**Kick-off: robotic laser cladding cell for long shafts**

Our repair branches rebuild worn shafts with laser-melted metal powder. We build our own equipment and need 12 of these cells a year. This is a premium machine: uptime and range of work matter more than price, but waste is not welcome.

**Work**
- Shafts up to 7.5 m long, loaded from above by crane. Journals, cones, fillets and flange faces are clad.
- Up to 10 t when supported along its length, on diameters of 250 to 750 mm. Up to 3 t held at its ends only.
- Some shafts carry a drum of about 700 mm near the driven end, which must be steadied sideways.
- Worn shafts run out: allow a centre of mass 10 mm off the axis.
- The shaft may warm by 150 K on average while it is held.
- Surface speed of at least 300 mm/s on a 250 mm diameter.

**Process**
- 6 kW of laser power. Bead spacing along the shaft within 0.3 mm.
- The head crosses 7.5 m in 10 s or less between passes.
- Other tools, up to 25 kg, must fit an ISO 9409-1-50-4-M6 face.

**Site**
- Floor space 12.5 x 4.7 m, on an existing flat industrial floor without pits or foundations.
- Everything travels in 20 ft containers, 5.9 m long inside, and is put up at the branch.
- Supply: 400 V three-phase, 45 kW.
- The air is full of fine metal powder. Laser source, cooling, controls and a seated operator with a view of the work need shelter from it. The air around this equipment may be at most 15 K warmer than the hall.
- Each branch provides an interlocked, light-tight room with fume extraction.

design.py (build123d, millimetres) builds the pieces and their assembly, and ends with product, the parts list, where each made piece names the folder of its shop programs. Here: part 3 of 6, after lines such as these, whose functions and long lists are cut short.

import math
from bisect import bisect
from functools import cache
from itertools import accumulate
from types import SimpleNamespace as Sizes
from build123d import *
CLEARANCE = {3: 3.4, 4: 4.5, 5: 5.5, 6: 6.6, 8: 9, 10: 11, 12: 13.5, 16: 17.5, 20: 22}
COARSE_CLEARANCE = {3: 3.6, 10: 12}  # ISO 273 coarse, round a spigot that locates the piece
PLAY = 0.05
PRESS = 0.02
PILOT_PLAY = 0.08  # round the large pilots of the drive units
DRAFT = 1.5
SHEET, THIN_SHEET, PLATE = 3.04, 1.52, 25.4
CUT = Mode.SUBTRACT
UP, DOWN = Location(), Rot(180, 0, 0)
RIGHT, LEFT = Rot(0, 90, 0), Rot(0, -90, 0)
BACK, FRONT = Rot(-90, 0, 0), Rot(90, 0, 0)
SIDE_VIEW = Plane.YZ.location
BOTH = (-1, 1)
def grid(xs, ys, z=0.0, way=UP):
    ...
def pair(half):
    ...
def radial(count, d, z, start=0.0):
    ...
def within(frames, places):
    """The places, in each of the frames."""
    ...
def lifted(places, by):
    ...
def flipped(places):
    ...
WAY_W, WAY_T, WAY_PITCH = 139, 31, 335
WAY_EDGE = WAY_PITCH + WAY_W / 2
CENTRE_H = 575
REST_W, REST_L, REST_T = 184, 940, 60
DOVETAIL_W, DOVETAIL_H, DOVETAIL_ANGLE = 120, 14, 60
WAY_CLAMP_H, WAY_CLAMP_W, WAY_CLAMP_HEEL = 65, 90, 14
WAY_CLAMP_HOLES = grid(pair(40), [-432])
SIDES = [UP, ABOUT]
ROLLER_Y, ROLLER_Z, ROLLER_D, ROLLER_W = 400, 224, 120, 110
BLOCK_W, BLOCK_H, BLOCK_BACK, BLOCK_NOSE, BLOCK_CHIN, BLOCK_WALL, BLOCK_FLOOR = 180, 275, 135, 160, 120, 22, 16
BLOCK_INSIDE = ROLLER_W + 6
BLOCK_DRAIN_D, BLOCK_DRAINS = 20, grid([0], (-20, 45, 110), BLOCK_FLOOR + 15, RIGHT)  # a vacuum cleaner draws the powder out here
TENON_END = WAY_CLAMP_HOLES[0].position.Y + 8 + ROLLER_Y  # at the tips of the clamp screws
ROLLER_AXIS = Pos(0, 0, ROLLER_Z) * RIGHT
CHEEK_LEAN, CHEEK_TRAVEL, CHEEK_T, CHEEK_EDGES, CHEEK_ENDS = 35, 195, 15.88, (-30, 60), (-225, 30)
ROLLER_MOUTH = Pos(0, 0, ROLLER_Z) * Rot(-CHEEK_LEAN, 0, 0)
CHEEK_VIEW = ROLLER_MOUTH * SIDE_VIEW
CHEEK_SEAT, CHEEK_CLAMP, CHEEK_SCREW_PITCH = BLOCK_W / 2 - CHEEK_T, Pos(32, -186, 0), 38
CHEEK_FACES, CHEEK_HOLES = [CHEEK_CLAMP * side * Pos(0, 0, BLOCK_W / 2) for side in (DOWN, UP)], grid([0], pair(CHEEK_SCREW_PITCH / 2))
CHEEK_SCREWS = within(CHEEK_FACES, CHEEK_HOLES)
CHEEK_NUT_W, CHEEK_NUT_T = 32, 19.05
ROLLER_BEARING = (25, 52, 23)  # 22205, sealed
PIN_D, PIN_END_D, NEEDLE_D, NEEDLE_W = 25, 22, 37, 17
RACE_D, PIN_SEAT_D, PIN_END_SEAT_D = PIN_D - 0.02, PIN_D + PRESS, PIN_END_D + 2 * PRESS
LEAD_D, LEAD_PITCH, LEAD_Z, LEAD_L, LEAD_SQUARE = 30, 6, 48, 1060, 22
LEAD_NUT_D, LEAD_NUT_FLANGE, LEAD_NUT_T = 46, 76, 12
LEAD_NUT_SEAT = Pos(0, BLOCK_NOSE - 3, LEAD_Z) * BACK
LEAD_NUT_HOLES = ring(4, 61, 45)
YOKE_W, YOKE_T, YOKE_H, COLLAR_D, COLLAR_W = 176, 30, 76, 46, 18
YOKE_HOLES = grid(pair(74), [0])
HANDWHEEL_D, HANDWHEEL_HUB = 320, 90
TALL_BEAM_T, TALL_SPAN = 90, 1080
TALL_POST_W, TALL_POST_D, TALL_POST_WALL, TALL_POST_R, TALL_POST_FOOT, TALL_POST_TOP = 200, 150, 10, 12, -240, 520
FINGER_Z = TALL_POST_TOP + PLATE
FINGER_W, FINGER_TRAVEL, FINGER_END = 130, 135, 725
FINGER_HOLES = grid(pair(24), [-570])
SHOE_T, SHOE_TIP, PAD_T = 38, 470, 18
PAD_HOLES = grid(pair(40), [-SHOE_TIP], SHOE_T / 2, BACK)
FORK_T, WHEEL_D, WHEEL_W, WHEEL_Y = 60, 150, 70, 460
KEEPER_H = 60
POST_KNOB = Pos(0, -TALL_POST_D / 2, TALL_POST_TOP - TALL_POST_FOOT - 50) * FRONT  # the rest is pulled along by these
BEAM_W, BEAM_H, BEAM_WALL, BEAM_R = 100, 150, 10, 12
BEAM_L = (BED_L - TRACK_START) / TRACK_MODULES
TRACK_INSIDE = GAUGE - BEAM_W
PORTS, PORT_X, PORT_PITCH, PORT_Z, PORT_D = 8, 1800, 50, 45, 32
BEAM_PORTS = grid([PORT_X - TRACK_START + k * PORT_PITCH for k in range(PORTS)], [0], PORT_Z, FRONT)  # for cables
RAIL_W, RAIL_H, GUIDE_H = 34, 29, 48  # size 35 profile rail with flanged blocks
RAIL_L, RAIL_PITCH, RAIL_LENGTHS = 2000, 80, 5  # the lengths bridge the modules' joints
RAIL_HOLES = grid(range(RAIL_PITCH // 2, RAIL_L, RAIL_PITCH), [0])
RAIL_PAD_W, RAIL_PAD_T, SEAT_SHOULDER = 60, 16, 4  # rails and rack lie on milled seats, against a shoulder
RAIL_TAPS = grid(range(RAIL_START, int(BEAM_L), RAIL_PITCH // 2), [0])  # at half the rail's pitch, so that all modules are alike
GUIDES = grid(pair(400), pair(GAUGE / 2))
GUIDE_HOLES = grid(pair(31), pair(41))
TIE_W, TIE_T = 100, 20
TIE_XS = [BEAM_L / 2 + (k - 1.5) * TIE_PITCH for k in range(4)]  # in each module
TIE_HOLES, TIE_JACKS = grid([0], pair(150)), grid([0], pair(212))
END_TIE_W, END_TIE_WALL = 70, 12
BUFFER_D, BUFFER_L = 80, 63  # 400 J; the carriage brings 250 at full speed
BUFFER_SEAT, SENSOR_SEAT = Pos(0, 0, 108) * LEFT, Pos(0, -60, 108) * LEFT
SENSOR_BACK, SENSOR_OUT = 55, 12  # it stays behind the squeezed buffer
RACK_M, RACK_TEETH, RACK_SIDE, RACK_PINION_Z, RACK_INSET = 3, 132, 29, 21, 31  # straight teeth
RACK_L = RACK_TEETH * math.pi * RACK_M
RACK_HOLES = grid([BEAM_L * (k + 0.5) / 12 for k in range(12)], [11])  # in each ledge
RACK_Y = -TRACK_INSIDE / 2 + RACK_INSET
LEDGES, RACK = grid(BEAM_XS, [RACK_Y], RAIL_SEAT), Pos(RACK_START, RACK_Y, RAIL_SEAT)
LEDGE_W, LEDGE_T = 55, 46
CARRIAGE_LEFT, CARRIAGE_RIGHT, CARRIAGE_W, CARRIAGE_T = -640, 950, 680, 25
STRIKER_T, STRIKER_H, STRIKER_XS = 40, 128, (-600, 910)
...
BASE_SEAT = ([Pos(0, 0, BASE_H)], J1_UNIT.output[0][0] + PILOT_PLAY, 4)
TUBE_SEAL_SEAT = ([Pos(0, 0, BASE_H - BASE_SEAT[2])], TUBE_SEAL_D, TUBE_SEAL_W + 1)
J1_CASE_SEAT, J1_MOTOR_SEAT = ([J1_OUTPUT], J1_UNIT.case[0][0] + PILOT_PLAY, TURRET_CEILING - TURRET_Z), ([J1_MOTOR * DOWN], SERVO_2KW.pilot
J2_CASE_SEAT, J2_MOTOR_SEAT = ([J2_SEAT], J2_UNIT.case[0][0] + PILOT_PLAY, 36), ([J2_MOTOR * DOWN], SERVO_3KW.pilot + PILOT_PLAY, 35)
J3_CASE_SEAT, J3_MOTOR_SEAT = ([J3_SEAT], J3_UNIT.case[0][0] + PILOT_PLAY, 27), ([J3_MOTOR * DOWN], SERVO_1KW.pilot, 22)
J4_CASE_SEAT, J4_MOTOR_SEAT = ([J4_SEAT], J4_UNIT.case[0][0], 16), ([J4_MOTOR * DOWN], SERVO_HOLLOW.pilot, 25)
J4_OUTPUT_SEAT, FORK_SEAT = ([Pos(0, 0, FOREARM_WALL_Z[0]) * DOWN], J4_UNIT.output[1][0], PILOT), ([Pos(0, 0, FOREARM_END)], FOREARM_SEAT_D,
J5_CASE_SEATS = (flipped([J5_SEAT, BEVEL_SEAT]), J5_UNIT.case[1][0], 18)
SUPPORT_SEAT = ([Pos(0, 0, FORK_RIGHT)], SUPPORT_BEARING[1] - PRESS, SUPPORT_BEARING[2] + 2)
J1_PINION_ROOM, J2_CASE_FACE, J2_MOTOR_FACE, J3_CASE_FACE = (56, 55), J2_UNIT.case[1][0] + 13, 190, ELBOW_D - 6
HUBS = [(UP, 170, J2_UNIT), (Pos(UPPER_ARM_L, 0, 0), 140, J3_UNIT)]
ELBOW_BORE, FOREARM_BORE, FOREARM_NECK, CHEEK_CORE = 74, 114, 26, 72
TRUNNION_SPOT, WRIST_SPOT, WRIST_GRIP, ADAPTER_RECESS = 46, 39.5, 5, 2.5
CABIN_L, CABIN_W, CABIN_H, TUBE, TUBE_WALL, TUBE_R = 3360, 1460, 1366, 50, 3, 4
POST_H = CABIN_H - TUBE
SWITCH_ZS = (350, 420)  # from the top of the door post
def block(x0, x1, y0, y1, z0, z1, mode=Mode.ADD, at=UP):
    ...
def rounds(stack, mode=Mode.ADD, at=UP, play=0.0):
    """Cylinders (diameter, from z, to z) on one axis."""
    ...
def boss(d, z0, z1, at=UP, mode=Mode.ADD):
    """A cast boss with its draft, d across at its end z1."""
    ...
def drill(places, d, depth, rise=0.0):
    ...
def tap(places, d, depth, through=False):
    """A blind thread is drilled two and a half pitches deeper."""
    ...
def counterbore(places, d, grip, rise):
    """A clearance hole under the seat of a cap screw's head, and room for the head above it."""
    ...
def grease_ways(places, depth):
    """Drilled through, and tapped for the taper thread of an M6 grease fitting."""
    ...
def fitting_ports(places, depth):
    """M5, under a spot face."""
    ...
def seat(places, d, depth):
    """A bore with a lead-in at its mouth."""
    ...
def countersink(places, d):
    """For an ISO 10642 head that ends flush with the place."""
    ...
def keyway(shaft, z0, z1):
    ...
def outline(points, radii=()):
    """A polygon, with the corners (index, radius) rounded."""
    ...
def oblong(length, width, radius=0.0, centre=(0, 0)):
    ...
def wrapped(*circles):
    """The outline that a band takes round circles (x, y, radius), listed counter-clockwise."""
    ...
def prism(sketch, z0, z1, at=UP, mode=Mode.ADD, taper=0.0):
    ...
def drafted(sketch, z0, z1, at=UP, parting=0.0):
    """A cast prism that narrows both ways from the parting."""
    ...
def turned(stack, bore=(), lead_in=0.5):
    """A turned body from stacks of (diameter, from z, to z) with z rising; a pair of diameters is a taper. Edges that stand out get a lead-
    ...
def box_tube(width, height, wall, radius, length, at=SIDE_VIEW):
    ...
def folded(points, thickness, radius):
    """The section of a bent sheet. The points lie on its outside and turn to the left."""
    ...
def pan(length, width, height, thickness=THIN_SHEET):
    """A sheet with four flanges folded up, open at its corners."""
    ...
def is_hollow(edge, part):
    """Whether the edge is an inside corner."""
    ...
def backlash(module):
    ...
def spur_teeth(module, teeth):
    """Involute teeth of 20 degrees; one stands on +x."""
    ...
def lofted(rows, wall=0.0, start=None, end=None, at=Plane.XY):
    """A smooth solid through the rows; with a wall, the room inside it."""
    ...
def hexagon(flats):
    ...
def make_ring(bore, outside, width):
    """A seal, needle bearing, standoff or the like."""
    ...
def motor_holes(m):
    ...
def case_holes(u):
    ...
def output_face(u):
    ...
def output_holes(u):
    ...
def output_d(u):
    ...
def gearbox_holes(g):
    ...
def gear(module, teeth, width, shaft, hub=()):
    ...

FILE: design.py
# ================================================================ rests


def dovetail(play):
    run = DOVETAIL_H / math.tan(math.radians(DOVETAIL_ANGLE))
    deep = DOVETAIL_H + 10 * play
    foot, neck = DOVETAIL_W / 2 + play + (deep - DOVETAIL_H) * run / DOVETAIL_H, DOVETAIL_W / 2 - run + play
    return outline([(-foot, -deep), (foot, -deep), (neck, 0), (-neck, 0)])


def make_rest_base():
    with BuildPart() as base:
        block(-REST_W / 2, REST_W / 2, -REST_L / 2, REST_L / 2, 0, REST_T)
        prism(dovetail(PLAY), -REST_L / 2, REST_L / 2, Pos(0, 0, REST_T) * FRONT, CUT)
        tap(within(SIDES, flipped(WAY_CLAMP_HOLES)), 16, REST_T - DOVETAIL_H, through=True)
        tap(lifted(YOKE_HOLES, REST_T), 10, 24)
    return base.part


def make_way_clamp():
    """It stands on its heel under the rest, and its toe hooks under the way."""
    edge, toe, out = -WAY_EDGE - 2 * PLAY, WAY_CLAMP_W - REST_L / 2, -REST_L / 2
    points = [(out, 0), (out, -WAY_CLAMP_H), (toe, -WAY_CLAMP_H), (toe, -WAY_T), (edge, -WAY_T), (edge, -1), (out + WAY_CLAMP_HEEL, -1), (out + WAY_CLAMP_HEEL, 0)]
    with BuildPart() as clamp:
        prism(outline(points), -REST_W / 2, REST_W / 2, SIDE_VIEW)
        drill(WAY_CLAMP_HOLES, CLEARANCE[16], WAY_CLAMP_H)
    return clamp.part


def block_outline(inset, floor):
    back, top = -BLOCK_BACK + inset, BLOCK_H - inset
    return outline([(back, floor), (BLOCK_NOSE - inset, floor), (BLOCK_NOSE - inset, BLOCK_CHIN - 0.4 * inset), (15 - 0.4 * inset, top), (back, top)], [(2, 15), (3, 30), (4, 30)])


@cache
def block_skin():
    with BuildPart() as skin:
        drafted(block_outline(0, -DOVETAIL_H - 5), -BLOCK_W / 2, BLOCK_W / 2, SIDE_VIEW)
    return skin.part


@cache
def block_room():
    half = BLOCK_INSIDE / 2
    with BuildPart() as room:
        prism(block_outline(BLOCK_WALL, BLOCK_FLOOR), -half, half, SIDE_VIEW)
        fillet(room.edges(), 4)
        rounds([(ROLLER_D + 10, -half, half)], at=ROLLER_AXIS)
        block(-half, half, -ROLLER_D / 2 - 2, ROLLER_D / 2 + 2, 0, 110, at=ROLLER_MOUTH)
        rounds([(50, -BLOCK_WALL - 5, 30)], at=Pos(0, -BLOCK_BACK, LEAD_Z) * FRONT)
    return room.part


CHEEK_SLOT = CHEEK_CLAMP * Pos(0, CHEEK_TRAVEL / 2, 0) * SlotOverall(CHEEK_TRAVEL + CHEEK_SCREW_PITCH + 16, CLEARANCE[16], rotation=90)  # its ends stop the screws
PIN_NOTCH = Pos(0, 50 - PIN_SEAT_D / 2, 0) * SlotOverall(100, PIN_D + 0.4, rotation=90)


def make_rest_block():
    with BuildPart() as part:
        add(block_skin())
        add(block_room(), mode=CUT)
        block(-BLOCK_W, BLOCK_W, -2 * BLOCK_BACK, 2 * BLOCK_NOSE, -50, 0, CUT)
        prism(dovetail(0), -BLOCK_NOSE + 3, -TENON_END, FRONT)
        block(-BLOCK_W, BLOCK_W, BLOCK_NOSE - 3, 2 * BLOCK_NOSE, -50, BLOCK_H, CUT)
        drill([LEAD_NUT_SEAT], LEAD_NUT_D + 0.1, BLOCK_WALL)
        tap(within(LEAD_NUT_SEAT, LEAD_NUT_HOLES), 6, 13)
        drill(BLOCK_DRAINS, BLOCK_DRAIN_D, BLOCK_W, BLOCK_W)
        for s in BOTH:
            block(*CHEEK_EDGES, -2 * BLOCK_H, BLOCK_H, s * CHEEK_SEAT, s * BLOCK_W, CUT, CHEEK_VIEW)
        for opening in (CHEEK_SLOT, PIN_NOTCH):
            prism(opening, -BLOCK_W, BLOCK_W, CHEEK_VIEW, CUT)
    return part.part


CHEEK_HEEL = 36  # the corner that is cut away along the block's back


def cheek(side):
    (back, front), (tail, head) = (CHEEK_EDGES[0] + 4 * PLAY, CHEEK_EDGES[1] - 4 * PLAY), CHEEK_ENDS
    heel = [(back, tail + CHEEK_HEEL), (back + CHEEK_HEEL * math.tan(math.radians(CHEEK_LEAN)), tail)]
    with BuildPart() as part:
        prism(outline([*heel, (front, tail), (front, head), (back, head)]), side * CHEEK_SEAT, side * BLOCK_W / 2)
        rounds([(PIN_END_D, -BLOCK_W, BLOCK_W)], CUT)
        drill(CHEEK_SCREWS, CLEARANCE[16], CHEEK_T)
        countersink(CHEEK_SCREWS, 16)
    return part.part


def make_left_cheek():
    return cheek(-1)


def make_right_cheek():
    return cheek(1)


def make_cheek_nut():
    with BuildPart() as nut:
        prism(oblong(CHEEK_NUT_W, CHEEK_SCREW_PITCH + CHEEK_NUT_W, CHEEK_NUT_W / 2 - 1), 0, CHEEK_NUT_T)
        tap(lifted(CHEEK_HOLES, CHEEK_NUT_T), 16, CHEEK_NUT_T, through=True)
    return nut.part


def roller(d, width, bearing_d, bearing_w):
    seat, inner = bearing_d - 2 * PRESS, width / 2 - bearing_w
    with BuildPart() as part:
        turned([(d, -width / 2, width / 2)], [(seat, -width / 2, -inner), (bearing_d - 5, -inner, inner), (seat, inner, width / 2)], lead_in=0.8)
    return part.part


def make_rest_roller():
    return roller(ROLLER_D, ROLLER_W, *ROLLER_BEARING[1:])


def make_steady_wheel():
    return roller(WHEEL_D, WHEEL_W, NEEDLE_D, NEEDLE_W)


PIN_SHOULDER = ROLLER_W / 2 - ROLLER_BEARING[2]

PIN_STACK = [(PIN_END_SEAT_D, -BLOCK_W / 2, -CHEEK_SEAT), (PIN_SEAT_D, -CHEEK_SEAT, -PIN_SHOULDER), (PIN_D + 5, -PIN_SHOULDER, PIN_SHOULDER),
             (PIN_SEAT_D, PIN_SHOULDER, CHEEK_SEAT), (PIN_END_SEAT_D, CHEEK_SEAT, BLOCK_W / 2)]


def make_roller_pin():
    with BuildPart() as pin:
        turned(PIN_STACK, lead_in=0.5)
    return pin.part


def make_wheel_pin():
    with BuildPart() as pin:
        turned([(RACE_D, -FINGER_W / 2, FINGER_W / 2)], lead_in=1)
    return pin.part


def make_lead_screw():
    with BuildPart() as screw:
        rounds([(LEAD_D, -LEAD_L / 2, LEAD_L / 2 - 35)])
        prism(oblong(LEAD_SQUARE, LEAD_SQUARE, 2), LEAD_L / 2 - 35, LEAD_L / 2)
        drill([Pos(0, 0, LEAD_L / 2)], 8, 18)
    return screw.part


def make_lead_nut():
    with BuildPart() as nut:
        turned([(LEAD_NUT_D, -45, 0), (LEAD_NUT_FLANGE, 0, LEAD_NUT_T)], [(LEAD_D + 2 * PLAY, -45, LEAD_NUT_T)], lead_in=0)
        drill(lifted(LEAD_NUT_HOLES, LEAD_NUT_T), CLEARANCE[6], LEAD_NUT_T)
    return nut.part


def make_screw_yoke():
    with BuildPart() as yoke:
        block(-YOKE_W / 2, YOKE_W / 2, -YOKE_T / 2 + PLAY, YOKE_T / 2 - PLAY, 0, YOKE_H)
        rounds([(LEAD_D + 2 * PLAY, -YOKE_T, YOKE_T)], CUT, Pos(0, 0, LEAD_Z) * FRONT)
        counterbore(lifted(YOKE_HOLES, YOKE_H - 15), 10, YOKE_H, 15)
    return yoke.part


COLLAR_SCREW = Pos(0, LEAD_D / 2 + 10, COLLAR_W / 2) * BACK


def make_screw_collar():
    with BuildPart() as collar:
        turned([(COLLAR_D, 0, COLLAR_W)], [(LEAD_D + PLAY, 0, COLLAR_W)])
        tap([COLLAR_SCREW], 8, 13, through=True)
    return collar.part


def make_handwheel():
    r = HANDWHEEL_D / 2 - 11
    with BuildPart() as wheel:  # DIN 950, with a long hub
        rounds([(44, 0, 70), (64, 55, HANDWHEEL_HUB)])
        rounds([(14, 25, r)], at=radial(3, 0, 78, 90))
        revolve(Plane.XZ * oblong(22, 22, 10.5, (r, 78)), Axis.Z)
        prism(oblong(LEAD_SQUARE + 2 * PLAY, LEAD_SQUARE + 2 * PLAY, 2), 0, 36, mode=CUT)
        rounds([(CLEARANCE[8], 0, HANDWHEEL_HUB)], CUT)
    return wheel.part


def make_steady_beam():
    with BuildPart() as beam:
        block(-REST_W / 2, REST_W / 2, -TALL_SPAN / 2, TALL_SPAN / 2, 0, TALL_BEAM_T)
        tap(within(SIDES, flipped(WAY_CLAMP_HOLES)), 16, 30)
    return beam.part


def make_steady_post():
    with BuildPart() as post:
        box_tube(TALL_POST_W, TALL_POST_D, TALL_POST_WALL, TALL_POST_R, TALL_POST_TOP - TALL_POST_FOOT, UP)
        tap([POST_KNOB], 10, TALL_POST_WALL, through=True)
    return post.part


def make_post_knob():
    with BuildPart() as knob:
        turned([(10, -TALL_POST_WALL, 0), ((24, 20), 0, 36), (56, 36, 60)], lead_in=0)
        fillet(knob.edges().filter_by(GeomType.CIRCLE).group_by(SortBy.RADIUS)[-1], 9)
    return knob.part


def make_steady_cap():
    with BuildPart() as cap:
        prism(oblong(TALL_POST_W, TALL_POST_D, TALL_POST_R, (0, -(TALL_SPAN + TALL_POST_D) / 2)), -PLATE, 0)
        tap(FINGER_HOLES, 16, PLATE, through=True)
    return cap.part


FINGER_SLOTS = [oblong(16.4, FINGER_TRAVEL + 16, 7.6, (hole.position.X, hole.position.Y - FINGER_TRAVEL / 2)) for hole in FINGER_HOLES]
WHEEL_GAP = oblong(WHEEL_W + 0.4, WHEEL_D / 2 + 60, 12, (0, 20 - WHEEL_Y - WHEEL_D / 4))


def finger(tip, thickness):
    block(-FINGER_W / 2, FINGER_W / 2, -FINGER_END, -tip, 0, thickness)
    for slot in FINGER_SLOTS:
        prism(slot, 0, thickness, mode=CUT)


def make_shoe_finger():
    with BuildPart() as part:
        finger(SHOE_TIP, SHOE_T)
        tap(PAD_HOLES, 8, 16)
    return part.part


def make_steady_shoe():
    with BuildPart() as shoe:
        block(-FINGER_W / 2, FINGER_W / 2, -SHOE_TIP, -SHOE_TIP + PAD_T, 0, SHOE_T)
        counterbore(lifted(PAD_HOLES, 8), 8, 8, PAD_T)
    return shoe.part


WHEEL_AXIS = Pos(0, -WHEEL_Y, CENTRE_H - FINGER_Z) * RIGHT
WHEEL_SCREW, WHEEL_SCREW_L = Pos(50, -WHEEL_Y, CENTRE_H - FINGER_Z + RACE_D / 2), 16


def make_wheel_finger():
    with BuildPart() as part:
        finger(WHEEL_Y - 30, FORK_T)
        prism(WHEEL_GAP, 0, FORK_T, mode=CUT)
        rounds([(PIN_D, -FINGER_W, FINGER_W)], CUT, WHEEL_AXIS)
        drill([WHEEL_SCREW], 10, 5, FORK_T)
    return part.part


def make_finger_keeper():
    with BuildPart() as keeper:
        block(-50, 50, -650, -550, 0, KEEPER_H)
        counterbore(lifted(FINGER_HOLES, KEEPER_H - 18), 16, KEEPER_H, 18)
    return keeper.part


# ================================================================ track, carriage and pedestal


def make_track_beam():
    with BuildPart() as beam:
        box_tube(BEAM_W, BEAM_H, BEAM_WALL, BEAM_R, BEAM_L, Pos(0, 0, BEAM_H / 2) * SIDE_VIEW)
        tap(lifted(RAIL_TAPS, BEAM_H), 8, BEAM_WALL, through=True)
        drill(BEAM_PORTS, PORT_D, BEAM_W, BEAM_W)
    return beam.part


def make_rail_pad():
    with BuildPart() as pad:
        block(0, BEAM_L, -RAIL_PAD_W / 2, RAIL_PAD_W / 2, -RAIL_PAD_T, SEAT_SHOULDER)
        block(0, BEAM_L, -RAIL_W / 2, RAIL_PAD_W / 2, 0, SEAT_SHOULDER, CUT)
        tap(RAIL_TAPS, 8, RAIL_PAD_T, through=True)
    return pad.part


def make_track_tie():
    with BuildPart() as tie:
        block(-TIE_W / 2, TIE_W / 2, -TRACK_INSIDE / 2, TRACK_INSIDE / 2, 0, TIE_T)
        drill(lifted(TIE_HOLES, TIE_T), CLEARANCE[12], TIE_T)
        countersink(lifted(TIE_HOLES, TIE_T), 12)
        tap(lifted(TIE_JACKS, TIE_T), 16, TIE_T, through=True)
    return tie.part


def chain_floor(start):
    with BuildPart() as floor:
        block(start, BEAM_L, 5 - TRACK_INSIDE / 2, TRACK_INSIDE / 2 - 5, 0, SHEET)
        drill(within(grid(TIE_XS, [0]), TIE_HOLES), 30, 0, SHEET)  # over the anchors
        drill(within(grid(TIE_XS, [0]), TIE_JACKS), 18, 0, SHEET)
    return floor.part


def make_chain_floor():
    return chain_floor(0)


def make_end_chain_floor():
    return chain_floor(END_TIE_W + 5)


def chain_bar(half, z0, z1, earth):
    """A flat bar that carries an end of the chain, and an earth screw."""
    with BuildPart() as bar:
        block(-half, half, -CHAIN_W / 2 - CHAIN_BAR_T, -CHAIN_W / 2, z0, z1)
        drill(CHAIN_HOLES, CLEARANCE[6], 0, CHAIN_BAR_T)
        tap([earth], 8, CHAIN_BAR_T, through=True)
    return bar.part


def make_chain_post():
    return chain_bar(70, TIE_T + SHEET - CHAIN_Z, TIE_T + SHEET - CHAIN_Z + 50, POST_EARTH)


def make_chain_driver():
    return chain_bar(50, -20, -CHAIN_MOVING.position.Z, DRIVER_EARTH)


def make_chain_end():
    with BuildPart() as end:
        prism(oblong(CHAIN_W, CHAIN_H, 3) - oblong(CHAIN_W - 14, CHAIN_H - 12), -CHAIN_END_L / 2, CHAIN_END_L / 2, SIDE_VIEW)
        drill(CHAIN_HOLES, 6, 7)
    return end.part


def make_end_tie():
    with BuildPart() as tie:
        block(0, END_TIE_W, -TRACK_INSIDE / 2, TRACK_INSIDE / 2, 0, BEAM_H)
        block(END_TIE_WALL, END_TIE_W, -TRACK_INSIDE / 2, TRACK_INSIDE / 2, END_TIE_WALL, BEAM_H - END_TIE_WALL, CUT)
        tap([BUFFER_SEAT, SENSOR_SEAT], 12, END_TIE_WALL, through=True)
    return tie.part


def make_buffer():
    with BuildPart() as buffer:
        turned([(12, -16, 0), ((BUFFER_D, 0.75 * BUFFER_D), 0, BUFFER_L)], lead_in=0)
    return buffer.part


def make_limit_switch():
    with BuildPart() as switch:
        rounds([(12, -SENSOR_BACK, SENSOR_OUT)])
        prism(hexagon(17), 0, 4)
    return switch.part


def make_rack_ledge():
    with BuildPart() as ledge:
        block(0, BEAM_L, -RACK_INSET, LEDGE_W - RACK_INSET, -LEDGE_T, SEAT_SHOULDER)
        block(0, BEAM_L, 0, LEDGE_W - RACK_INSET, 0, SEAT_SHOULDER, CUT)
        for x in (0, BEAM_L - END_TIE_W):  # room for an end tie
            block(x, x + END_TIE_W, -LEDGE_W, LEDGE_W, -LEDGE_T, -RAIL_PAD_T, CUT)
        drill(grid(TIE_XS, [TIE_JACKS[0].position.Y - RACK_Y]), 18, LEDGE_T, SEAT_SHOULDER)  # the key reaches the jack screws here
        tap(RACK_HOLES, 8, 20)
    return ledge.part


def make_rack():
    """Eight lengths, butted in step."""
    pitch, lean = math.pi * RACK_M, math.tan(math.radians(20))
    half, line = (pitch + backlash(RACK_M)) / 4, RACK_SIDE - RACK_M
    tip, root, floor = half + RACK_M * lean, half - 1.25 * RACK_M * lean, line - 1.25 * RACK_M
    teeth = [p for k in range(8 * RACK_TEETH) for p in ((k * pitch + root, floor), (k * pitch + tip, RACK_SIDE), ((k + 1) * pitch - tip, RACK_SIDE), ((k + 1) * pitch - root, floor))]
    with BuildPart() as rack:
        prism(outline([(0, floor), (0, 0), (8 * RACK_L, 0), (8 * RACK_L, floor), *teeth[::-1]]), 0, RACK_SIDE)
        drill(within(RACK.inverse(), within(LEDGES, lifted(RACK_HOLES, RACK_SIDE))), CLEARANCE[8], RACK_SIDE)
    return rack.part


def rail_section(play=0.0):
    half = [(RAIL_W / 2, 0), (RAIL_W / 2, 8), (RAIL_W / 2 - 5, 13), (RAIL_W / 2 - 5, 17), (RAIL_W / 2, 22), (RAIL_W / 2, RAIL_H + play)]
    return outline([(y + play, z) for y, z in half] + [(-y - play, z) for y, z in half[::-1]])


def make_rail():
    with BuildPart() as rail:
        prism(rail_section(), 0, RAIL_L, SIDE_VIEW)
        counterbore(lifted(RAIL_HOLES, 15), 8, 15, RAIL_H)
    return rail.part


def make_guide_block():
    with BuildPart() as guide:
        block(-56, 56, -35, 35, 7.5 - GUIDE_H, -1)
        block(-40, 40, -50, 50, -18, 0)
        prism(rail_section(0.02), -60, 60, Pos(0, 0, -GUIDE_H) * SIDE_VIEW, CUT)
        drill(GUIDE_HOLES, 10, 18)
    return guide.part


PEDESTAL_FEET = grid(pair(PEDESTAL_FOOT_X), [0])


def make_carriage_plate():
    with BuildPart() as plate:
        prism(oblong(CARRIAGE_RIGHT - CARRIAGE_LEFT, CARRIAGE_W, 15, ((CARRIAGE_LEFT + CARRIAGE_RIGHT) / 2, 0)), 0, CARRIAGE_T)
        drill([TRACK_DRIVE * DOWN], TRACK_GEARBOX.pilot[0] + 2, CARRIAGE_T)  # with room to set the backlash
        drill([CARRIAGE_PORT], CARRIAGE_PORT_D, CARRIAGE_T)
        drill(within(TRACK_DRIVE, gearbox_holes(TRACK_GEARBOX)), CLEARANCE[10], 0, CARRIAGE_T)
        counterbore(within(GUIDES, lifted(GUIDE_HOLES, 14)), 10, 14, CARRIAGE_T)
        drill(within(PEDESTAL_FEET, PEDESTAL_FOOT_HOLES), CLEARANCE[12], 0, CARRIAGE_T)
        tap(within(PUMP, PUMP_HOLES), 6, 12)
        drill([PUMP_PORT], CLEARANCE[12], CARRIAGE_T)
    return plate.part


def make_striker():
    with BuildPart() as striker:
        block(-STRIKER_T / 2, STRIKER_T / 2, -75, 75, -STRIKER_H, 0)
    return striker.part


def make_rack_pinion():
    return gear(RACK_M, RACK_PINION_Z, RACK_SIDE, TRACK_GEARBOX.shaft)


def make_pedestal_shell():
    x, y = PEDESTAL_L / 2, PEDESTAL_W / 2
    with BuildPart() as shell:
        prism(folded([(-x, PEDESTAL_SEAM), (-x, -y), (x, -y), (x, PEDESTAL_SEAM)], PEDESTAL_WALL, PEDESTAL_BEND), 0, PEDESTAL_H - PEDESTAL_TOP_T)
    return shell.part


def make_pedestal_back():
    x, y = PEDESTAL_L / 2, PEDESTAL_W / 2
    with BuildPart() as back:
        prism(folded([(x, PEDESTAL_SEAM), (x, y), (-x, y), (-x, PEDESTAL_SEAM)], PEDESTAL_WALL, PEDESTAL_BEND), 0, PEDESTAL_H - PEDESTAL_TOP_T)
        prism(oblong(HATCH_W, HATCH_Z[1] - HATCH_Z[0], 30, (0, sum(HATCH_Z) / 2)), -PEDESTAL_WALL, 0, HATCH, CUT)
        tap(within(HATCH, HATCH_HOLES), 6, PEDESTAL_WALL, through=True)
    return back.part


def make_hatch_cover():
    foot = HATCH_Z[0] - HATCH_LAP
    with BuildPart() as cover:
        prism(oblong(HATCH_W + 2 * HATCH_LAP, HATCH_TOP - foot, 6, (0, (HATCH_TOP + foot) / 2)), 0, SHEET)
        drill(HATCH_HOLES, CLEARANCE[6], 0, SHEET)
    return cover.part


def make_edge_trim():
    half = HATCH_W / 2 - 5
    with BuildPart() as trim:
        block(-half, half, HATCH_TOP - 8, HATCH_TOP + 3, -2, SHEET + 2)
        block(-half, half, 0, HATCH_TOP, 0, SHEET, CUT)
    return trim.part


def make_pedestal_foot():
    with BuildPart() as foot:
        block(-PEDESTAL_FOOT_W / 2, PEDESTAL_FOOT_W / 2, -190, 190, 0, PEDESTAL_FOOT_T)
        tap(flipped(PEDESTAL_FOOT_HOLES), 12, PEDESTAL_FOOT_T, through=True)
    return foot.part


def make_pedestal_top():
    with BuildPart() as top:
        prism(oblong(PEDESTAL_L, PEDESTAL_W, PEDESTAL_BEND + PEDESTAL_WALL), -PEDESTAL_TOP_T, 0)
        tap(FOOT_HOLES, 16, PEDESTAL_TOP_T, through=True)
        drill(FOOT_DOWELS, DOWEL_SEAT, PEDESTAL_TOP_T)
        tap([PEDESTAL_HOLDER], 8, HOLDER_STUD + 2)
    return top.part


def make_oil_pump():
    with BuildPart() as pump:
        block(-130, 130, -30, 30, 0, 4)
        prism(oblong(190, 110, 12), 0, PUMP_COVER_H - THIN_SHEET)
        drill(lifted(PUMP_HOLES, 4), CLEARANCE[6], 4)
        drill(lifted(PUMP_COVER_HOLES, PUMP_COVER_H - THIN_SHEET), 6, 12)
    return pump.part


def make_pump_cover():
    with BuildPart() as cover:
        pan(PUMP_COVER_L, PUMP_COVER_W, PUMP_COVER_H)
        drill(PUMP_COVER_HOLES, CLEARANCE[6], 0, THIN_SHEET)
    return cover.part


# ================================================================ arm


@cache
def base_skin():
    with BuildPart() as skin:
        prism(oblong(FOOT_W, FOOT_W, 25), 0, FOOT_T, taper=DRAFT)
        turned([((248, 228), FOOT_T - 1, BASE_H)], lead_in=0)
        prism(oblong(PANEL_W + 8, 170, 6, (0, 135)), 0, BASE_H - 7, taper=DRAFT)  # connector box
        boss(BASE_VENT_PAD, -10, 0, BASE_VENT)
        block(-FOOT_W, FOOT_W, PANEL.position.Y, FOOT_W, 0, BASE_H, CUT)
        fillet([edge for edge in skin.edges() if is_hollow(edge, skin.part)], 3)
    return skin.part


@cache
def base_room():
    with BuildPart() as room:
        rounds([(204, -25, BASE_CEILING)])
        fillet(room.edges().sort_by(Axis.Z)[-1], 8)
        rounds([(TUBE_SEAL_D - CORE_STOCK, 0, BASE_H + 20)])
        prism(oblong(PANEL_W - 28, PANEL_H - 14, 6, (0, PANEL.position.Z)), -PANEL.position.Y - 30, -130, FRONT)
        prism(oblong(PANEL_W - 28, BASE_CEILING - 12, 6, (0, BASE_CEILING / 2 + 6)), -130, -20, FRONT)
    return room.part


def make_arm_base():
    with BuildPart() as base:
        add(base_skin())
        add(base_room(), mode=CUT)
        seat(*BASE_SEAT)
        seat(*TUBE_SEAL_SEAT)
        drill([J1_ZERO * Pos(0, 0, BASE_H)], ZERO_HOLE_D, 13)
        drill(within(J1_OUTPUT, output_holes(J1_UNIT)), CLEARANCE[12], 0, BASE_H - BASE_CEILING)
        drill(lifted(FOOT_HOLES, FOOT_T), CLEARANCE[16], FOOT_T)
        drill(lifted(FOOT_DOWELS, FOOT_T), 10, FOOT_T)
        tap(EYES, 12, FOOT_T, through=True)
        tap([BASE_VENT], 12, BASE_H - BASE_CEILING, through=True)
        tap(within(PANEL, PANEL_HOLES), 5, 12)
    return base.part


def make_eye_bolt():
    with BuildPart() as bolt:  # DIN 580 M12
        turned([(12, -20, 0), ((30, 22), 0, 10)], lead_in=0)
        with Locations(Pos(0, 0, 28) * FRONT):
            Torus(21, 6)
    return bolt.part


def make_base_vent():
    with BuildPart() as vent:
        turned([(12, -12, 0), (24, 0, 10), (54, 10, 36)], lead_in=0)
        fillet(vent.edges().sort_by(Axis.Z)[-1], 6)
    return vent.part


def make_base_panel():
    with BuildPart() as panel:
        prism(oblong(PANEL_W, PANEL_H, 5), 0, PANEL_T)
        drill(PANEL_HOLES, CLEARANCE[5], 0, PANEL_T)
        for socket, (length, width) in ((POWER_SOCKET, POWER_INSERT), (SIGNAL_SOCKET, SIGNAL_INSERT)):
            prism(oblong(length + 1, width + 1, 3), 0, PANEL_T, socket, CUT)
        tap(lifted(SOCKET_HOLES + within(BATTERY, BATTERY_HOLES), PANEL_T), 4, PANEL_T, through=True)
        tap(lifted(AIR_PORTS, PANEL_T), 5, PANEL_T, through=True)
        drill(STANDOFFS, 4.2, 0, PANEL_T)
        drill([BATTERY], 10, 0, PANEL_T)
    return panel.part


STANDOFFS = [Pos(p.position.X, p.position.Y, 0) for p in within(BOARD, BOARD_HOLES)]


def cable_entry(insert):
    return Pos((SIGNAL_INSERT[0] - insert[0]) / 2, -46, 44) * FRONT


def make_arm_socket(insert, flange, holes):
    """A keyed and latched heavy-duty connector with its plug's hood."""
    length, width = insert
    with BuildPart() as socket:
        prism(oblong(*flange, 5), 0, 3)
        prism(oblong(length, width, 3), -14, 0)
        prism(oblong(length + 7, width + 5, 6), 3, 62)
        rounds([(28, -40, 0)], at=cable_entry(insert))
        drill(lifted(holes, 3), CLEARANCE[4], 3)
    return socket.part


def make_battery_box():
    with BuildPart() as box:
        block(-36, 36, -9, 9, 0, 3)
        prism(oblong(48, 30, 4), 0, 22)
        drill(lifted(BATTERY_HOLES, 3), CLEARANCE[4], 3)
        rounds([(9.6, -PANEL_T - 1, 0)])  # it lines the leads' hole in the panel
        drill([UP], 6, PANEL_T + 1)
    return box.part


def make_brake_board():
    with BuildPart() as board:
        block(-BOARD_L / 2, BOARD_L / 2, -BOARD_W / 2, BOARD_W / 2, 0, BOARD_T)
        drill(BOARD_HOLES, 3.2, 0, BOARD_T)
    return board.part


def make_fitting():
    with BuildPart() as fitting:
        rounds([(5, -5, 0), (8, 0, 14)])
        prism(hexagon(9), 0.5, 5)
        rounds([(2.5, -5, 14), (4, 4, 14)], CUT)
    return fitting.part


def turret_outline(inset=0):
    """The disc, with a lobe under the J1 motor."""
    corners = [(J1_MOTOR * Pos(50, y, 0)).position for y in (50, -50)]
    return wrapped((0, 0, TURRET_D / 2 - inset), *((p.X, p.Y, 22 - inset) for p in corners))


@cache
def turret_skin():
    lean = 140 * math.tan(math.radians(DRAFT))
    with BuildPart() as skin:
        prism(turret_outline(), TURRET_Z, TURRET_TOP + 5)
        prism(outline([(-140, TURRET_TOP - lean + 2), (0, TURRET_TOP + 2), (140, TURRET_TOP - lean + 2), (140, J2_UP), (-140, J2_UP)]), -300, 300, FRONT, CUT)
        with BuildPart() as bracket:
            drafted(wrapped((-J2_OUT, J2_UP, RING_D / 2), (-104, TURRET_Z + 24, 18), (-52, TURRET_Z + 40, 14)), -16, 46, SIDE_VIEW)
            fillet(bracket.edges().group_by(Axis.X)[0] + bracket.edges().group_by(Axis.X)[-1], 9)
        boss(J2_CASE_FACE, -10, 0, J2_SEAT)
        boss(J2_MOTOR_FACE, 10, 0, J2_MOTOR)
    return skin.part


@cache
def turret_room():
    pinion = Rot(0, 0, J1_MOTOR_ANGLE) * Pos(J1_MOTOR_R, 0, 0)
    with BuildSketch() as lobe:
        add(turret_outline(12))
        Circle(TURRET_D / 2 + 2, mode=CUT)
        with Locations(pinion):
            Circle(J1_PINION_ROOM[0] / 2 + LINK_WALL, mode=CUT)
            add(oblong(100, TURRET_D, centre=(58, 0)), mode=Mode.INTERSECT)
        fillet(lobe.vertices().sort_by(lambda v: math.hypot(v.X, v.Y))[:4], 6)
    with BuildPart() as room:
        prism(lobe.sketch, TURRET_Z - 35, TURRET_CEILING)  # pocket under the lobe, walled off from the gears
        rounds([(J1_UNIT.case[0][0] - CORE_STOCK, TURRET_Z - 35, TURRET_CEILING - 3)])
        rounds([(J1_PINION_ROOM[0] - CORE_STOCK, -30, J1_PINION_ROOM[1] - 4)], at=J1_MOTOR)
        rounds([(J2_UNIT.case[0][0] - CORE_STOCK, -33, 30), (SERVO_3KW.pilot - CORE_STOCK, -100, 0)], at=J2_SEAT)
    return room.part


J1_MOTOR_POCKET = oblong(SERVO_2KW.frame + 4, SERVO_2KW.frame + 4, 12)


def make_turret():
    with BuildPart() as turret:
        add(turret_skin())
        add(turret_room(), mode=CUT)
        seat(*J1_CASE_SEAT)
        rounds([(CABLE_TUBE_D + 0.1, TURRET_Z, TURRET_TOP + 10)], CUT)
        tap(within(J1_SEAT, case_holes(J1_UNIT)), 10, 20)
        prism(J1_MOTOR_POCKET, -8, 0, J1_MOTOR, CUT)
        seat(*J1_MOTOR_SEAT)
        drill([J1_MOTOR * DOWN], *J1_PINION_ROOM)
        tap(within(J1_MOTOR, flipped(motor_holes(SERVO_2KW))), 8, 17)
        seat(*J2_CASE_SEAT)
        seat(*J2_MOTOR_SEAT)
        tap(within(J2_SEAT, case_holes(J2_UNIT)), 8, 18)
        tap(within(J2_MOTOR, flipped(motor_holes(SERVO_3KW))), 8, 17)
        grease_ways(J1_GREASE + J2_GREASE, 36)
        drill([J1_ZERO], ZERO_HOLE_D, 0, J2_UP)
        drill([BASE.inverse() * SHOULDER * J2_ZERO], ZERO_HOLE_D, 0, J2_MOTOR.position.X - HUB_X)
    return turret.part


def make_j1_gear():
    d, z0, z1 = J1_GEAR_BORE
    with BuildPart() as wheel:
        prism(spur_teeth(J1_GEAR_M, J1_GEAR_Z), 0, J1_GEAR_W)
        seat([Pos(0, 0, z1)], d, z1 - z0)
        rounds([(J1_GEAR_LIP_D, 0, J1_LIP_T)], CUT)
        keyway(J1_UNIT.input[0][0], 0, J1_GEAR_W)
        drill(within(Pos(0, 0, -J1_GEAR_AT), J1_INPUT_HOLES), COARSE_CLEARANCE[3], 0, J1_LIP_T)
    return wheel.part


def make_j1_pinion():
    d, z0, z1 = J1_PINION_BORE
    with BuildPart() as pinion:
        prism(spur_teeth(J1_GEAR_M, J1_PINION_Z), 0, J1_PINION_W)
        rounds([J1_PINION_HUB])
        seat([Pos(0, 0, z0) * DOWN], d, z1 - z0)
        rounds([(J1_PINION_LIP_D, z1, z1 + J1_LIP_T), (J1_PINION_RECESS_D, z1 + J1_LIP_T, J1_PINION_W)], CUT)
        keyway(SERVO_2KW.shaft, z0, J1_PINION_W)
    return pinion.part


def make_cable_tube():
    length = CABLE_TUBE_Z[1] - CABLE_TUBE_Z[0]
    with BuildPart() as part:
        turned([(CABLE_TUBE_D, 0, length)], [(CABLE_TUBE_D - 2 * CABLE_TUBE_WALL, 0, length)], lead_in=0.7)
    return part.part


def upper_arm_bosses(mode):
    for place, d, reducer_size in HUBS:
        boss(d, -HUB_T, 0, place, mode)
    boss(LID_D, -20, 0, LIDS, mode)


@cache
def upper_arm_skin():
    with BuildPart() as skin:
        add(lofted(UPPER_ARM_ROWS, **UPPER_ARM_ENDS))
        upper_arm_bosses(Mode.ADD)
        fillet([edge for edge in skin.edges() if is_hollow(edge, skin.part)], 3)
    return skin.part


@cache
def upper_arm_room():
    with BuildPart() as room:
        add(lofted(UPPER_ARM_ROWS, LINK_WALL, **UPPER_ARM_ENDS))
        upper_arm_bosses(CUT)
        rounds([(HAND_HOLE_D, -30, 30)], at=LIDS)
    return room.part

def make_upper_arm():
    with BuildPart() as arm:
        add(upper_arm_skin())
        add(upper_arm_room(), mode=CUT)
        for unit, at in ((J2_UNIT, J2_OUTPUT), (J3_UNIT, J3_OUTPUT)):
            seat([Pos(at.position.X, 0, 0)], output_d(unit) + PILOT_PLAY, PILOT)
            drill(within(at, output_holes(unit)), CLEARANCE[unit.tap[0]], 0, HUB_T)
        tap(within(LIDS, LID_HOLES), 5, 12)
        drill(ARM_PORTS, ARM_PORT_SPOT, 0, 10)
        drill(ARM_PORTS, PORT_D, 20)
        drill([J2_ZERO, Pos(UPPER_ARM_L, 0, 0) * Rot(0, 0, J3_ZERO_ANGLE - 90 - LEAN) * J3_ZERO], ZERO_HOLE_D, UPPER_ARM_T / 3)
    return arm.part


def make_arm_lid():
    with BuildPart() as lid:
        rounds([(LID_D, 0, SHEET)])
        drill(LID_HOLES, CLEARANCE[5], 0, SHEET)
        drill([UP], CLEARANCE[8], 0, SHEET)
    return lid.part


@cache
def elbow_skin():
    with BuildPart() as skin:
        add(lofted(ELBOW_ROWS))
        drafted(wrapped((0, 0, ELBOW_D / 2), (105, 95, 20), (-66, 95, 20)), -24, 16)
        boss(J3_CASE_FACE - 4, -8, 0, J3_SEAT)
        boss(J3_MOTOR_FACE, 8, 0, J3_MOTOR)
        rounds([(COWL_SPIGOT_D, -5, COWL_SPIGOT_L)], at=COWL)
        rounds([(36, -12, 4)], at=Pos(-55, ELBOW_ROWS[0][2], 0) * BACK)  # pad for a tool's valve
    return skin.part


@cache
def elbow_room():
    with BuildPart() as room:
        rounds([(J4_UNIT.case[0][0] - CORE_STOCK, -12, 30), (ELBOW_BORE, -235, 0), (SERVO_HOLLOW.pilot - CORE_STOCK, -290, 0)], at=J4_SEAT)
        rounds([(J3_UNIT.case[0][0] - CORE_STOCK, -24, 25), (SERVO_1KW.pilot - CORE_STOCK, -70, 0)], at=J3_SEAT)
    return room.part


def make_elbow():
    with BuildPart() as elbow:
        add(elbow_skin())
        add(elbow_room(), mode=CUT)
        seat(*J4_CASE_SEAT)
        seat(*J4_MOTOR_SEAT)
        tap(within(J4_SEAT, case_holes(J4_UNIT)), 5, 12)
        tap(within(J4_MOTOR, flipped(motor_holes(SERVO_HOLLOW))), SERVO_HOLLOW.screw, 11)
        tap(within(COWL, lifted(COWL_HOLES, (COWL_SPIGOT_D - COWL_D) / 2)), 4, 9)
        rounds([(J3_CASE_FACE, 0, 50)], CUT, J3_SEAT)
        seat(*J3_CASE_SEAT)
        tap(within(J3_SEAT, case_holes(J3_UNIT)), 6, 15)
        rounds([(J3_MOTOR_FACE + 4, -50, 0)], CUT, J3_MOTOR)
        seat(*J3_MOTOR_SEAT)
        tap(within(J3_MOTOR, flipped(motor_holes(SERVO_1KW))), 6, 14)
        grease_ways(J3_GREASE, 23)
        drill([Pos(ELBOW_FRONT + 4, ELBOW_ROWS[0][2] - 0.5, 0) * BACK], *DIMPLE)
    return elbow.part


def make_motor_cowl():
    with BuildPart() as cowl:
        rounds([(COWL_D, 0, COWL_L)])
        fillet(cowl.edges().sort_by(Axis.Z)[-1], 32)
        with BuildPart() as hump:
            prism(oblong(46, 110, 20, (0, -70)), 20, COWL_D / 2 + 14, BACK)
            fillet(hump.edges().group_by(Axis.Y)[-1], 10)
        with BuildPart(mode=CUT) as room:
            rounds([(COWL_SPIGOT_D + 0.4, -1, COWL_L - 4)])
            fillet(room.edges().sort_by(Axis.Z)[-1], 28)
            prism(oblong(38, 96, 16, (0, -72)), 20, COWL_D / 2 + 8, BACK)
        drill(COWL_HOLES, CLEARANCE[4], 6, 20)
        for d, x in COWL_PORTS.values():
            drill([Pos(0, -COWL_D / 2, x - ELBOW_BACK) * FRONT], d, 16, 2)
    return cowl.part


DRIVE_KEY, DRIVE_KEYWAY = Pos(DRIVE_TUBE_BORE / 2 - 1, 0, DRIVE_TUBE_L - 8) * RIGHT, oblong(30, 6 + 4 * PLAY, 2.9)


def make_drive_tube():
    """Bonded on the J4 motor's shaft; its keyed end slides into the wave generator."""
    shoulder = DRIVE_TUBE_L - DRIVE_TUBE_END_L
    with BuildPart() as part:
        turned([(DRIVE_TUBE_D, 0, shoulder), (DRIVE_TUBE_END_D - PLAY, shoulder, DRIVE_TUBE_L)], [(SERVO_HOLLOW.shaft + PLAY, 0, 20), (DRIVE_TUBE_BORE, 20, DRIVE_TUBE_L)], lead_in=0.3)
        prism(DRIVE_KEYWAY, 0, 10, DRIVE_KEY, CUT)
    return part.part


def make_cable_sleeve():
    return make_ring(SLEEVE_D - 2 * SLEEVE_WALL, SLEEVE_D, SLEEVE_L)


def make_sleeve_bush():
    """Centred on the J4 motor's back. The sleeve turns in it with the forearm, and the leads leave over its flared mouth."""
    with BuildPart() as bush:
        turned([(62, -7, SLEEVE_BUSH_T), (28, SLEEVE_BUSH_T, 14)], [(0.8 * SERVO_HOLLOW.frame + PLAY, -7, 0), (SLEEVE_D + 3 * PLAY, 0, 10), ((SLEEVE_D + 3 * PLAY, 25), 10, 14)], lead_in=0.4)
        drill(SLEEVE_BUSH_HOLES, CLEARANCE[3], 0, SLEEVE_BUSH_T)
    return bush.part


FOREARM_LOFT = Plane((0, 0, 0), x_dir=(0, 0, 1), z_dir=(-1, 0, 0))


@cache
def forearm_skin():
    with BuildPart() as skin:
        add(lofted(FOREARM_ROWS, at=FOREARM_LOFT))
        rounds([(FOREARM_COLLAR_D, FOREARM_END - 36, FOREARM_END)])
    return skin.part


@cache
def forearm_room():
    (z0, z1), end = FOREARM_WALL_Z, FOREARM_SEAT_D - 6
    with BuildPart() as room:
        turned([(FOREARM_BORE - 6, -30, z0 - 3), (FOREARM_NECK, z0 - 3, z1), (FOREARM_BORE, z1, 250), ((FOREARM_BORE, end), 250, 290), (end, 290, FOREARM_END + 35)], lead_in=0)
        fillet([edge for edge in room.edges().filter_by(GeomType.CIRCLE) if abs(edge.arc_center.Z - z1) < 0.01 and edge.radius > 50], 6)
    return room.part


def make_forearm():
    with BuildPart() as forearm:
        add(forearm_skin())
        add(forearm_room(), mode=CUT)
        rounds([(FOREARM_BORE, 0, FOREARM_WALL_Z[0])], CUT)
        seat(*J4_OUTPUT_SEAT)
        seat(*FORK_SEAT)
        drill(output_holes(J4_UNIT), CLEARANCE[6], 0, 12)
        drill(FORK_SCREWS, CLEARANCE[6], 15)
        countersink(FORK_SCREWS, 6)
        drill([Pos(0, FOREARM_ROWS[0][2], FOREARM_ROWS[0][0] + 4) * BACK], *DIMPLE)
    return forearm.part


FORK_COLLAR = Pos(FORK_COLLAR_X, 0, 0) * RIGHT


@cache
def fork_skin():
    with BuildPart() as skin:
        drafted(wrapped((0, 0, FORK_D / 2), (BELT_SPAN, 0, FORK_D / 2)), FORK_LEFT, FORK_RIGHT)
        add(lofted(FORK_ROWS))
        fillet(skin.edges(Select.NEW), 10)
        rounds([(FOREARM_COLLAR_D, -12, 0), (FORK_SPIGOT_D, 0, FORK_SPIGOT_L)], at=FORK_COLLAR)
    return skin.part


@cache
def fork_room():
    with BuildPart() as room:
        prism(oblong(2 * FORK_ROOT, FORK_GAP, 8), -80, 80, FRONT)
        prism(oblong(90, 84, 12, (BELT_SPAN + 4, 0)), -42, 40)
        rounds([(80, -90, 60)], at=FORK_COLLAR)
        rounds([(CHEEK_CORE, -40, 20)], at=[J5_SEAT, BEVEL_SEAT])
    return room.part


def make_wrist_fork():
    with BuildPart() as fork:
        add(fork_skin())
        add(fork_room(), mode=CUT)
        rounds([(J5_UNIT.case[0][0] + 2, -12, 0)], CUT, [J5_SEAT, BEVEL_SEAT])
        seat(*J5_CASE_SEATS)
        tap(flipped(within(J5_SEAT, case_holes(J5_UNIT)) + within(BEVEL_SEAT, BEVEL_HOLES)), 4, 10)
        seat(*SUPPORT_SEAT)
        drill([Pos(0, 0, FORK_RIGHT)], SUPPORT_BEARING[1] - 2, 16)
        drill([FORK_PORT], FORK_PORT_D, 20)
        drill([FORK_HOLDER], HOLDER_SPOT_D, 0, 5)
        tap([FORK_HOLDER], 8, HOLDER_STUD + 2)
        drill([Pos(0, FORK_D / 2 - 0.8, FORK_GAP / 2 + 4) * BACK], *DIMPLE)
        tap(lifted(WRIST_COVER_HOLES, FORK_RIGHT) + flipped(lifted(WRIST_COVER_HOLES, FORK_LEFT)), 4, 9)
        tap(within(WRIST.inverse() * FOREARM, lifted(FORK_SCREWS, -8)), 6, 18, through=True)
    return fork.part


def belt_loop(r):
    return wrapped((0, 0, r), (BELT_SPAN, 0, r))


def wrist_cover(height):
    """It stands on its four bosses, and its rim squeezes a foam strip."""
    with BuildPart() as cover:
        prism(belt_loop(COVER_R), FOAM_GAP, height)
        fillet(cover.edges().group_by(Axis.Z)[-1], 3)
        prism(belt_loop(COVER_R - 3), 0, height - 2.5, mode=CUT)
        rounds([(13, 0, height - 2.5)], at=WRIST_COVER_HOLES)
        counterbore(lifted(WRIST_COVER_HOLES, 9), 4, 9, height)
    return cover.part


def make_belt_cover():
    return wrist_cover(BELT_COVER_H)


def make_cable_cover():
    """The lead of J6 swings under it with the wrist."""
    d, inside = SUPPORT_BEARING[1], CABLE_COVER_H - 2.5
    with BuildPart() as cover:
        add(wrist_cover(CABLE_COVER_H))
        rounds([(d - 0.6, -1.7, inside)])  # a lug keeps the bearing's outer ring in
        rounds([(d - 4.6, -1.7, inside)], CUT)
        block(4 - d / 2, d / 2, -d / 2, d / 2, -1.7, inside, CUT)
    return cover.part


def make_cover_gasket():
    with BuildPart() as gasket:
        prism(belt_loop(COVER_R + 0.6) - belt_loop(COVER_R - 2.4), 0, FOAM_T)
    return gasket.part


PULLEY_HOLE = Pos(PULLEY_D / 2, 0, PULLEY_W / 2) * RIGHT


def make_pulley():
    with BuildPart() as pulley:
        rounds([(PULLEY_D + 6, 0, 1), (PULLEY_D, 1, PULLEY_W - 1), (PULLEY_D + 6, PULLEY_W - 1, PULLEY_W)])
        rounds([(12.02, 0, PULLEY_W)], CUT)
        drill([PULLEY_HOLE], 4, 14)
    return pulley.part


def make_belt():
    with BuildPart() as belt:
        prism(belt_loop(PULLEY_D / 2 + BELT_T) - belt_loop(PULLEY_D / 2), 0, BELT_W)
    return belt.part


J5_OUTPUT = HAND.inverse() * WRIST * J5_SEAT
TRUNNION = Pos(TRUNNION_X, 0, 0) * RIGHT


@cache
def wrist_skin():
    with BuildPart() as skin:
        prism(oblong(WRIST_W + 1, WRIST_W + 1, WRIST_R), WRIST_FRONT, WRIST_BACK, taper=1)
        fillet(skin.edges().group_by(Axis.Z)[0], 8)
    return skin.part


@cache
def wrist_room():
    with BuildPart() as room:
        prism(oblong(WRIST_POCKET, WRIST_POCKET, 6), WRIST_BACK + 6, WRIST_FRONT + 50)
        fillet(room.edges().group_by(Axis.Z)[0], 4)
    return room.part


def make_wrist_body():
    face = output_face(J5_UNIT)
    with BuildPart() as body:
        add(wrist_skin())
        add(wrist_room(), mode=CUT)
        rounds([(output_d(J5_UNIT), face - 5, face), (WRIST_SPOT, face + WRIST_GRIP, face + 12)], CUT, J5_OUTPUT)
        drill(within(J5_OUTPUT, output_holes(J5_UNIT)), CLEARANCE[J5_UNIT.tap[0]], 0, 6)
        drill([TRUNNION], TRUNNION_SPOT, 0, 5)
        seat([TRUNNION], TRUNNION_D, 12)
        tap(lifted(ADAPTER_HOLES, WRIST_FRONT), 5, 13)
        drill([Pos(WRIST_W / 2 - WRIST_R - 3, WRIST_W / 2 - 0.3, 0) * BACK], *DIMPLE)
    return body.part


def make_trunnion():
    bore, outside, width = SUPPORT_BEARING
    end = FORK_RIGHT - TRUNNION_X
    with BuildPart() as part:
        turned([(TRUNNION_D + 3 * PRESS, -9, 0), (44, 0, 4), (bore + 4, 4, end - width - 2), (bore + PRESS, end - width - 2, end - 1)], [(20, -9, end - 1)], lead_in=0.4)
    return part.part


def make_motor_adapter():
    with BuildPart() as adapter:
        prism(oblong(WRIST_W, WRIST_W, WRIST_R), -ADAPTER_T, 0)
        rounds([(SERVO_WRIST.pilot, -ADAPTER_T, 0), (J6_UNIT.case[0][0], -ADAPTER_RECESS, 0)], CUT)
        drill(ADAPTER_HOLES, CLEARANCE[5], ADAPTER_T)
        counterbore(lifted(motor_holes(SERVO_WRIST), -5), 4, ADAPTER_T, 5)
        tap(case_holes(J6_UNIT), 4, ADAPTER_T, through=True)
        drill([Pos(0, WRIST_W / 2, -ADAPTER_T / 2) * BACK], *DIMPLE)
    return adapter.part


def make_tool_flange():
    with BuildPart() as flange:
        turned([(FLANGE_D, -FLANGE_T, 0)], [(output_d(J6_UNIT), -FLANGE_T, -FLANGE_T + 2), (12, -FLANGE_T + 2, -FLANGE_RECESS), (FLANGE_RECESS_D, -FLANGE_RECESS, 0)], lead_in=0.3)
        counterbore(lifted(FLANGE_SCREWS, -5), 4, FLANGE_T, 5)
        tap(FLANGE_TAPS, 6, FLANGE_T, through=True)
        drill([FLANGE_DOWEL], 6, FLANGE_T)
        drill([Pos(0, FLANGE_D / 2, -FLANGE_T / 2) * BACK], *DIMPLE)
    return flange.part


# ================================================================ cladding head


HEAD_SEAT = ([Pos(0, BRACKET_H / 2, BEAM_OUT) * BACK], HEAD_D, BRACKET_H)


def make_head_bracket():
    face = BEAM_OUT - BRACKET_SLIT / 2
    with BuildPart() as bracket:
        block(*pair(BRACKET_W / 2), *pair(BRACKET_H / 2), 0, face)
        drill(*HEAD_SEAT)
        rounds([(FLANGE_RECESS_D - PLAY, -3, 0)])
        counterbore(lifted(FLANGE_TAPS, BRACKET_SEAT), 6, BRACKET_SEAT, BEAM_OUT)
        tap(lifted(BRACKET_CAP_HOLES, -BRACKET_SLIT / 2), 5, 15)
        tap([BRACKET_HOLDER], 8, HOLDER_STUD + 10, through=True)
        drill([FLANGE_DOWEL], 6.1, 0, 6.5)
    return bracket.part


def bracket_cap_outline():
    x, z0, z1 = BRACKET_W / 2, BEAM_OUT + BRACKET_SLIT / 2, BEAM_OUT + BRACKET_CAP_T
    return outline([(-x, z0), (x, z0), (x, z1), (-x, z1)], [(2, 16), (3, 16)])


def make_bracket_cap():
    with BuildPart() as cap:
        prism(bracket_cap_outline(), *pair(BRACKET_H / 2), FRONT)
        drill(*HEAD_SEAT)
        counterbore(lifted(BRACKET_CAP_HOLES, BRACKET_CAP_GRIP), 5, BRACKET_CAP_GRIP, BRACKET_CAP_T)
    return cap.part


def make_head_body():
    relief = JACKET_Z[1]
    with BuildPart() as body:
        turned([(NOZZLE_THREAD, HEAD_END, relief), (NOZZLE_THREAD - 2.4, relief, relief + 4), (HEAD_D - PLAY, relief + 4, BRACKET_H / 2), (50, BRACKET_H / 2, HEAD_TOP)],
               [(GLASS_D + PLAY, HEAD_END, GLASS_SEAT), (25, GLASS_SEAT, OPTIC_SEAT), (OPTIC_D + 0.1, OPTIC_SEAT, HEAD_TOP)], lead_in=0)
        tap(SOCKET_SCREWS, 3, 8)
        fitting_ports(GAS_PORT, 11)
    return body.part


def make_water_jacket():
    with BuildPart() as jacket:
        turned([(JACKET_D, *JACKET_Z)], [(NOZZLE_D + 2 * PLAY, JACKET_Z[0], NOZZLE_TOP), (NOZZLE_BORE, NOZZLE_TOP, HEAD_END - 5), (38.2, HEAD_END - 5, HEAD_END - 2),
                                         (NOZZLE_THREAD + 0.4, HEAD_END - 2, HEAD_END + 2), (NOZZLE_THREAD, HEAD_END + 2, JACKET_Z[1])], lead_in=0)
        fitting_ports(WATER_PORTS + POWDER_PORTS, 13)
    return jacket.part


def make_nozzle_core():
    tip, knee = NOZZLE_TIP + 1, JACKET_Z[0] + 1
    floor = knee - 2 - (16 - 7.5) / 2 * math.tan(math.radians(20))
    with BuildPart() as core:
        turned([((12.8, 26), tip, knee), (26, knee, HEAD_END - 5), (38, HEAD_END - 5, HEAD_END), (GLASS_D, HEAD_END, HEAD_END + 4)],
               [(7.5, tip, floor), ((7.5, 16), floor, knee - 2), (16, knee - 2, HEAD_END + 4)], lead_in=0.3)
    return core.part


def make_nozzle_cone():
    """The powder leaves through the ring gap between it and the core."""
    (groove, z0, z1), knee = WATER_GROOVE, JACKET_Z[0]
    with BuildPart() as cone:
        turned([((18, NOZZLE_D), NOZZLE_TIP, knee), (NOZZLE_D, knee, z0), (groove, z0, z1), (NOZZLE_D, z1, NOZZLE_TOP)],
               [((14, NOZZLE_BORE), NOZZLE_TIP, knee + 1), (NOZZLE_BORE, knee + 1, NOZZLE_TOP)], lead_in=0)
    return cone.part


def make_optic(d, thickness):
    with BuildPart() as optic:
        rounds([(d, 0, thickness)])
    return optic.part


def make_glass_sleeve():
    """The nozzle presses it, through an O-ring, on the cover glass. The shield gas goes round its groove and in by two holes."""
    z0, z1, d = HEAD_END + 4, GLASS_SEAT - GLASS_T - O_RING_GAP, GLASS_D - PLAY
    with BuildPart() as sleeve:
        turned([(d, z0, GAS_Z - 5), (d - 1.6, GAS_Z - 5, GAS_Z + 5), (d, GAS_Z + 5, z1)], [(24, z0, z1)], lead_in=0)
        drill(radial(2, d, GAS_Z), 4.5, 5)
    return sleeve.part


def make_lens_spacer():
    with BuildPart() as spacer:
        turned([(OPTIC_D, 0, SPACER_L)], [(26, 0, SPACER_L)], lead_in=0.3)
    return spacer.part


COLLIMATOR_Z = OPTIC_SEAT + LENS_T + SPACER_L  # f 60 and f 150: a 600 um fibre gives a spot of 1.5, about 20 under the nozzle


def make_fibre_socket():
    start = COLLIMATOR_Z + LENS_T + O_RING_GAP
    with BuildPart() as socket:  # QBH
        turned([(OPTIC_D, start, HEAD_TOP), (48, HEAD_TOP, HEAD_TOP + 4), (30, HEAD_TOP + 4, HEAD_TOP + 20)], [(24, start, HEAD_TOP - 10), (12, HEAD_TOP - 10, HEAD_TOP + 20)], lead_in=0)
        drill(SOCKET_SCREWS, CLEARANCE[3], 0, 4)
    return socket.part


# ================================================================ cabin


def cabin_tube(length, mitred=False):
    with BuildPart() as part:
        box_tube(TUBE, TUBE, TUBE_WALL, TUBE_R, length)
        if mitred:
            for x, s in ((0, 1), (length, -1)):
                prism(outline([(x, -TUBE / 2), (x + s * TUBE, TUBE / 2), (x, TUBE / 2)][::s]), -TUBE, TUBE, mode=CUT)
    return part.part


def make_cabin_post():
    return cabin_tube(POST_H)


SWITCH_SEATS = [Pos(z, TUBE / 2, 5) * BACK for z in SWITCH_ZS]
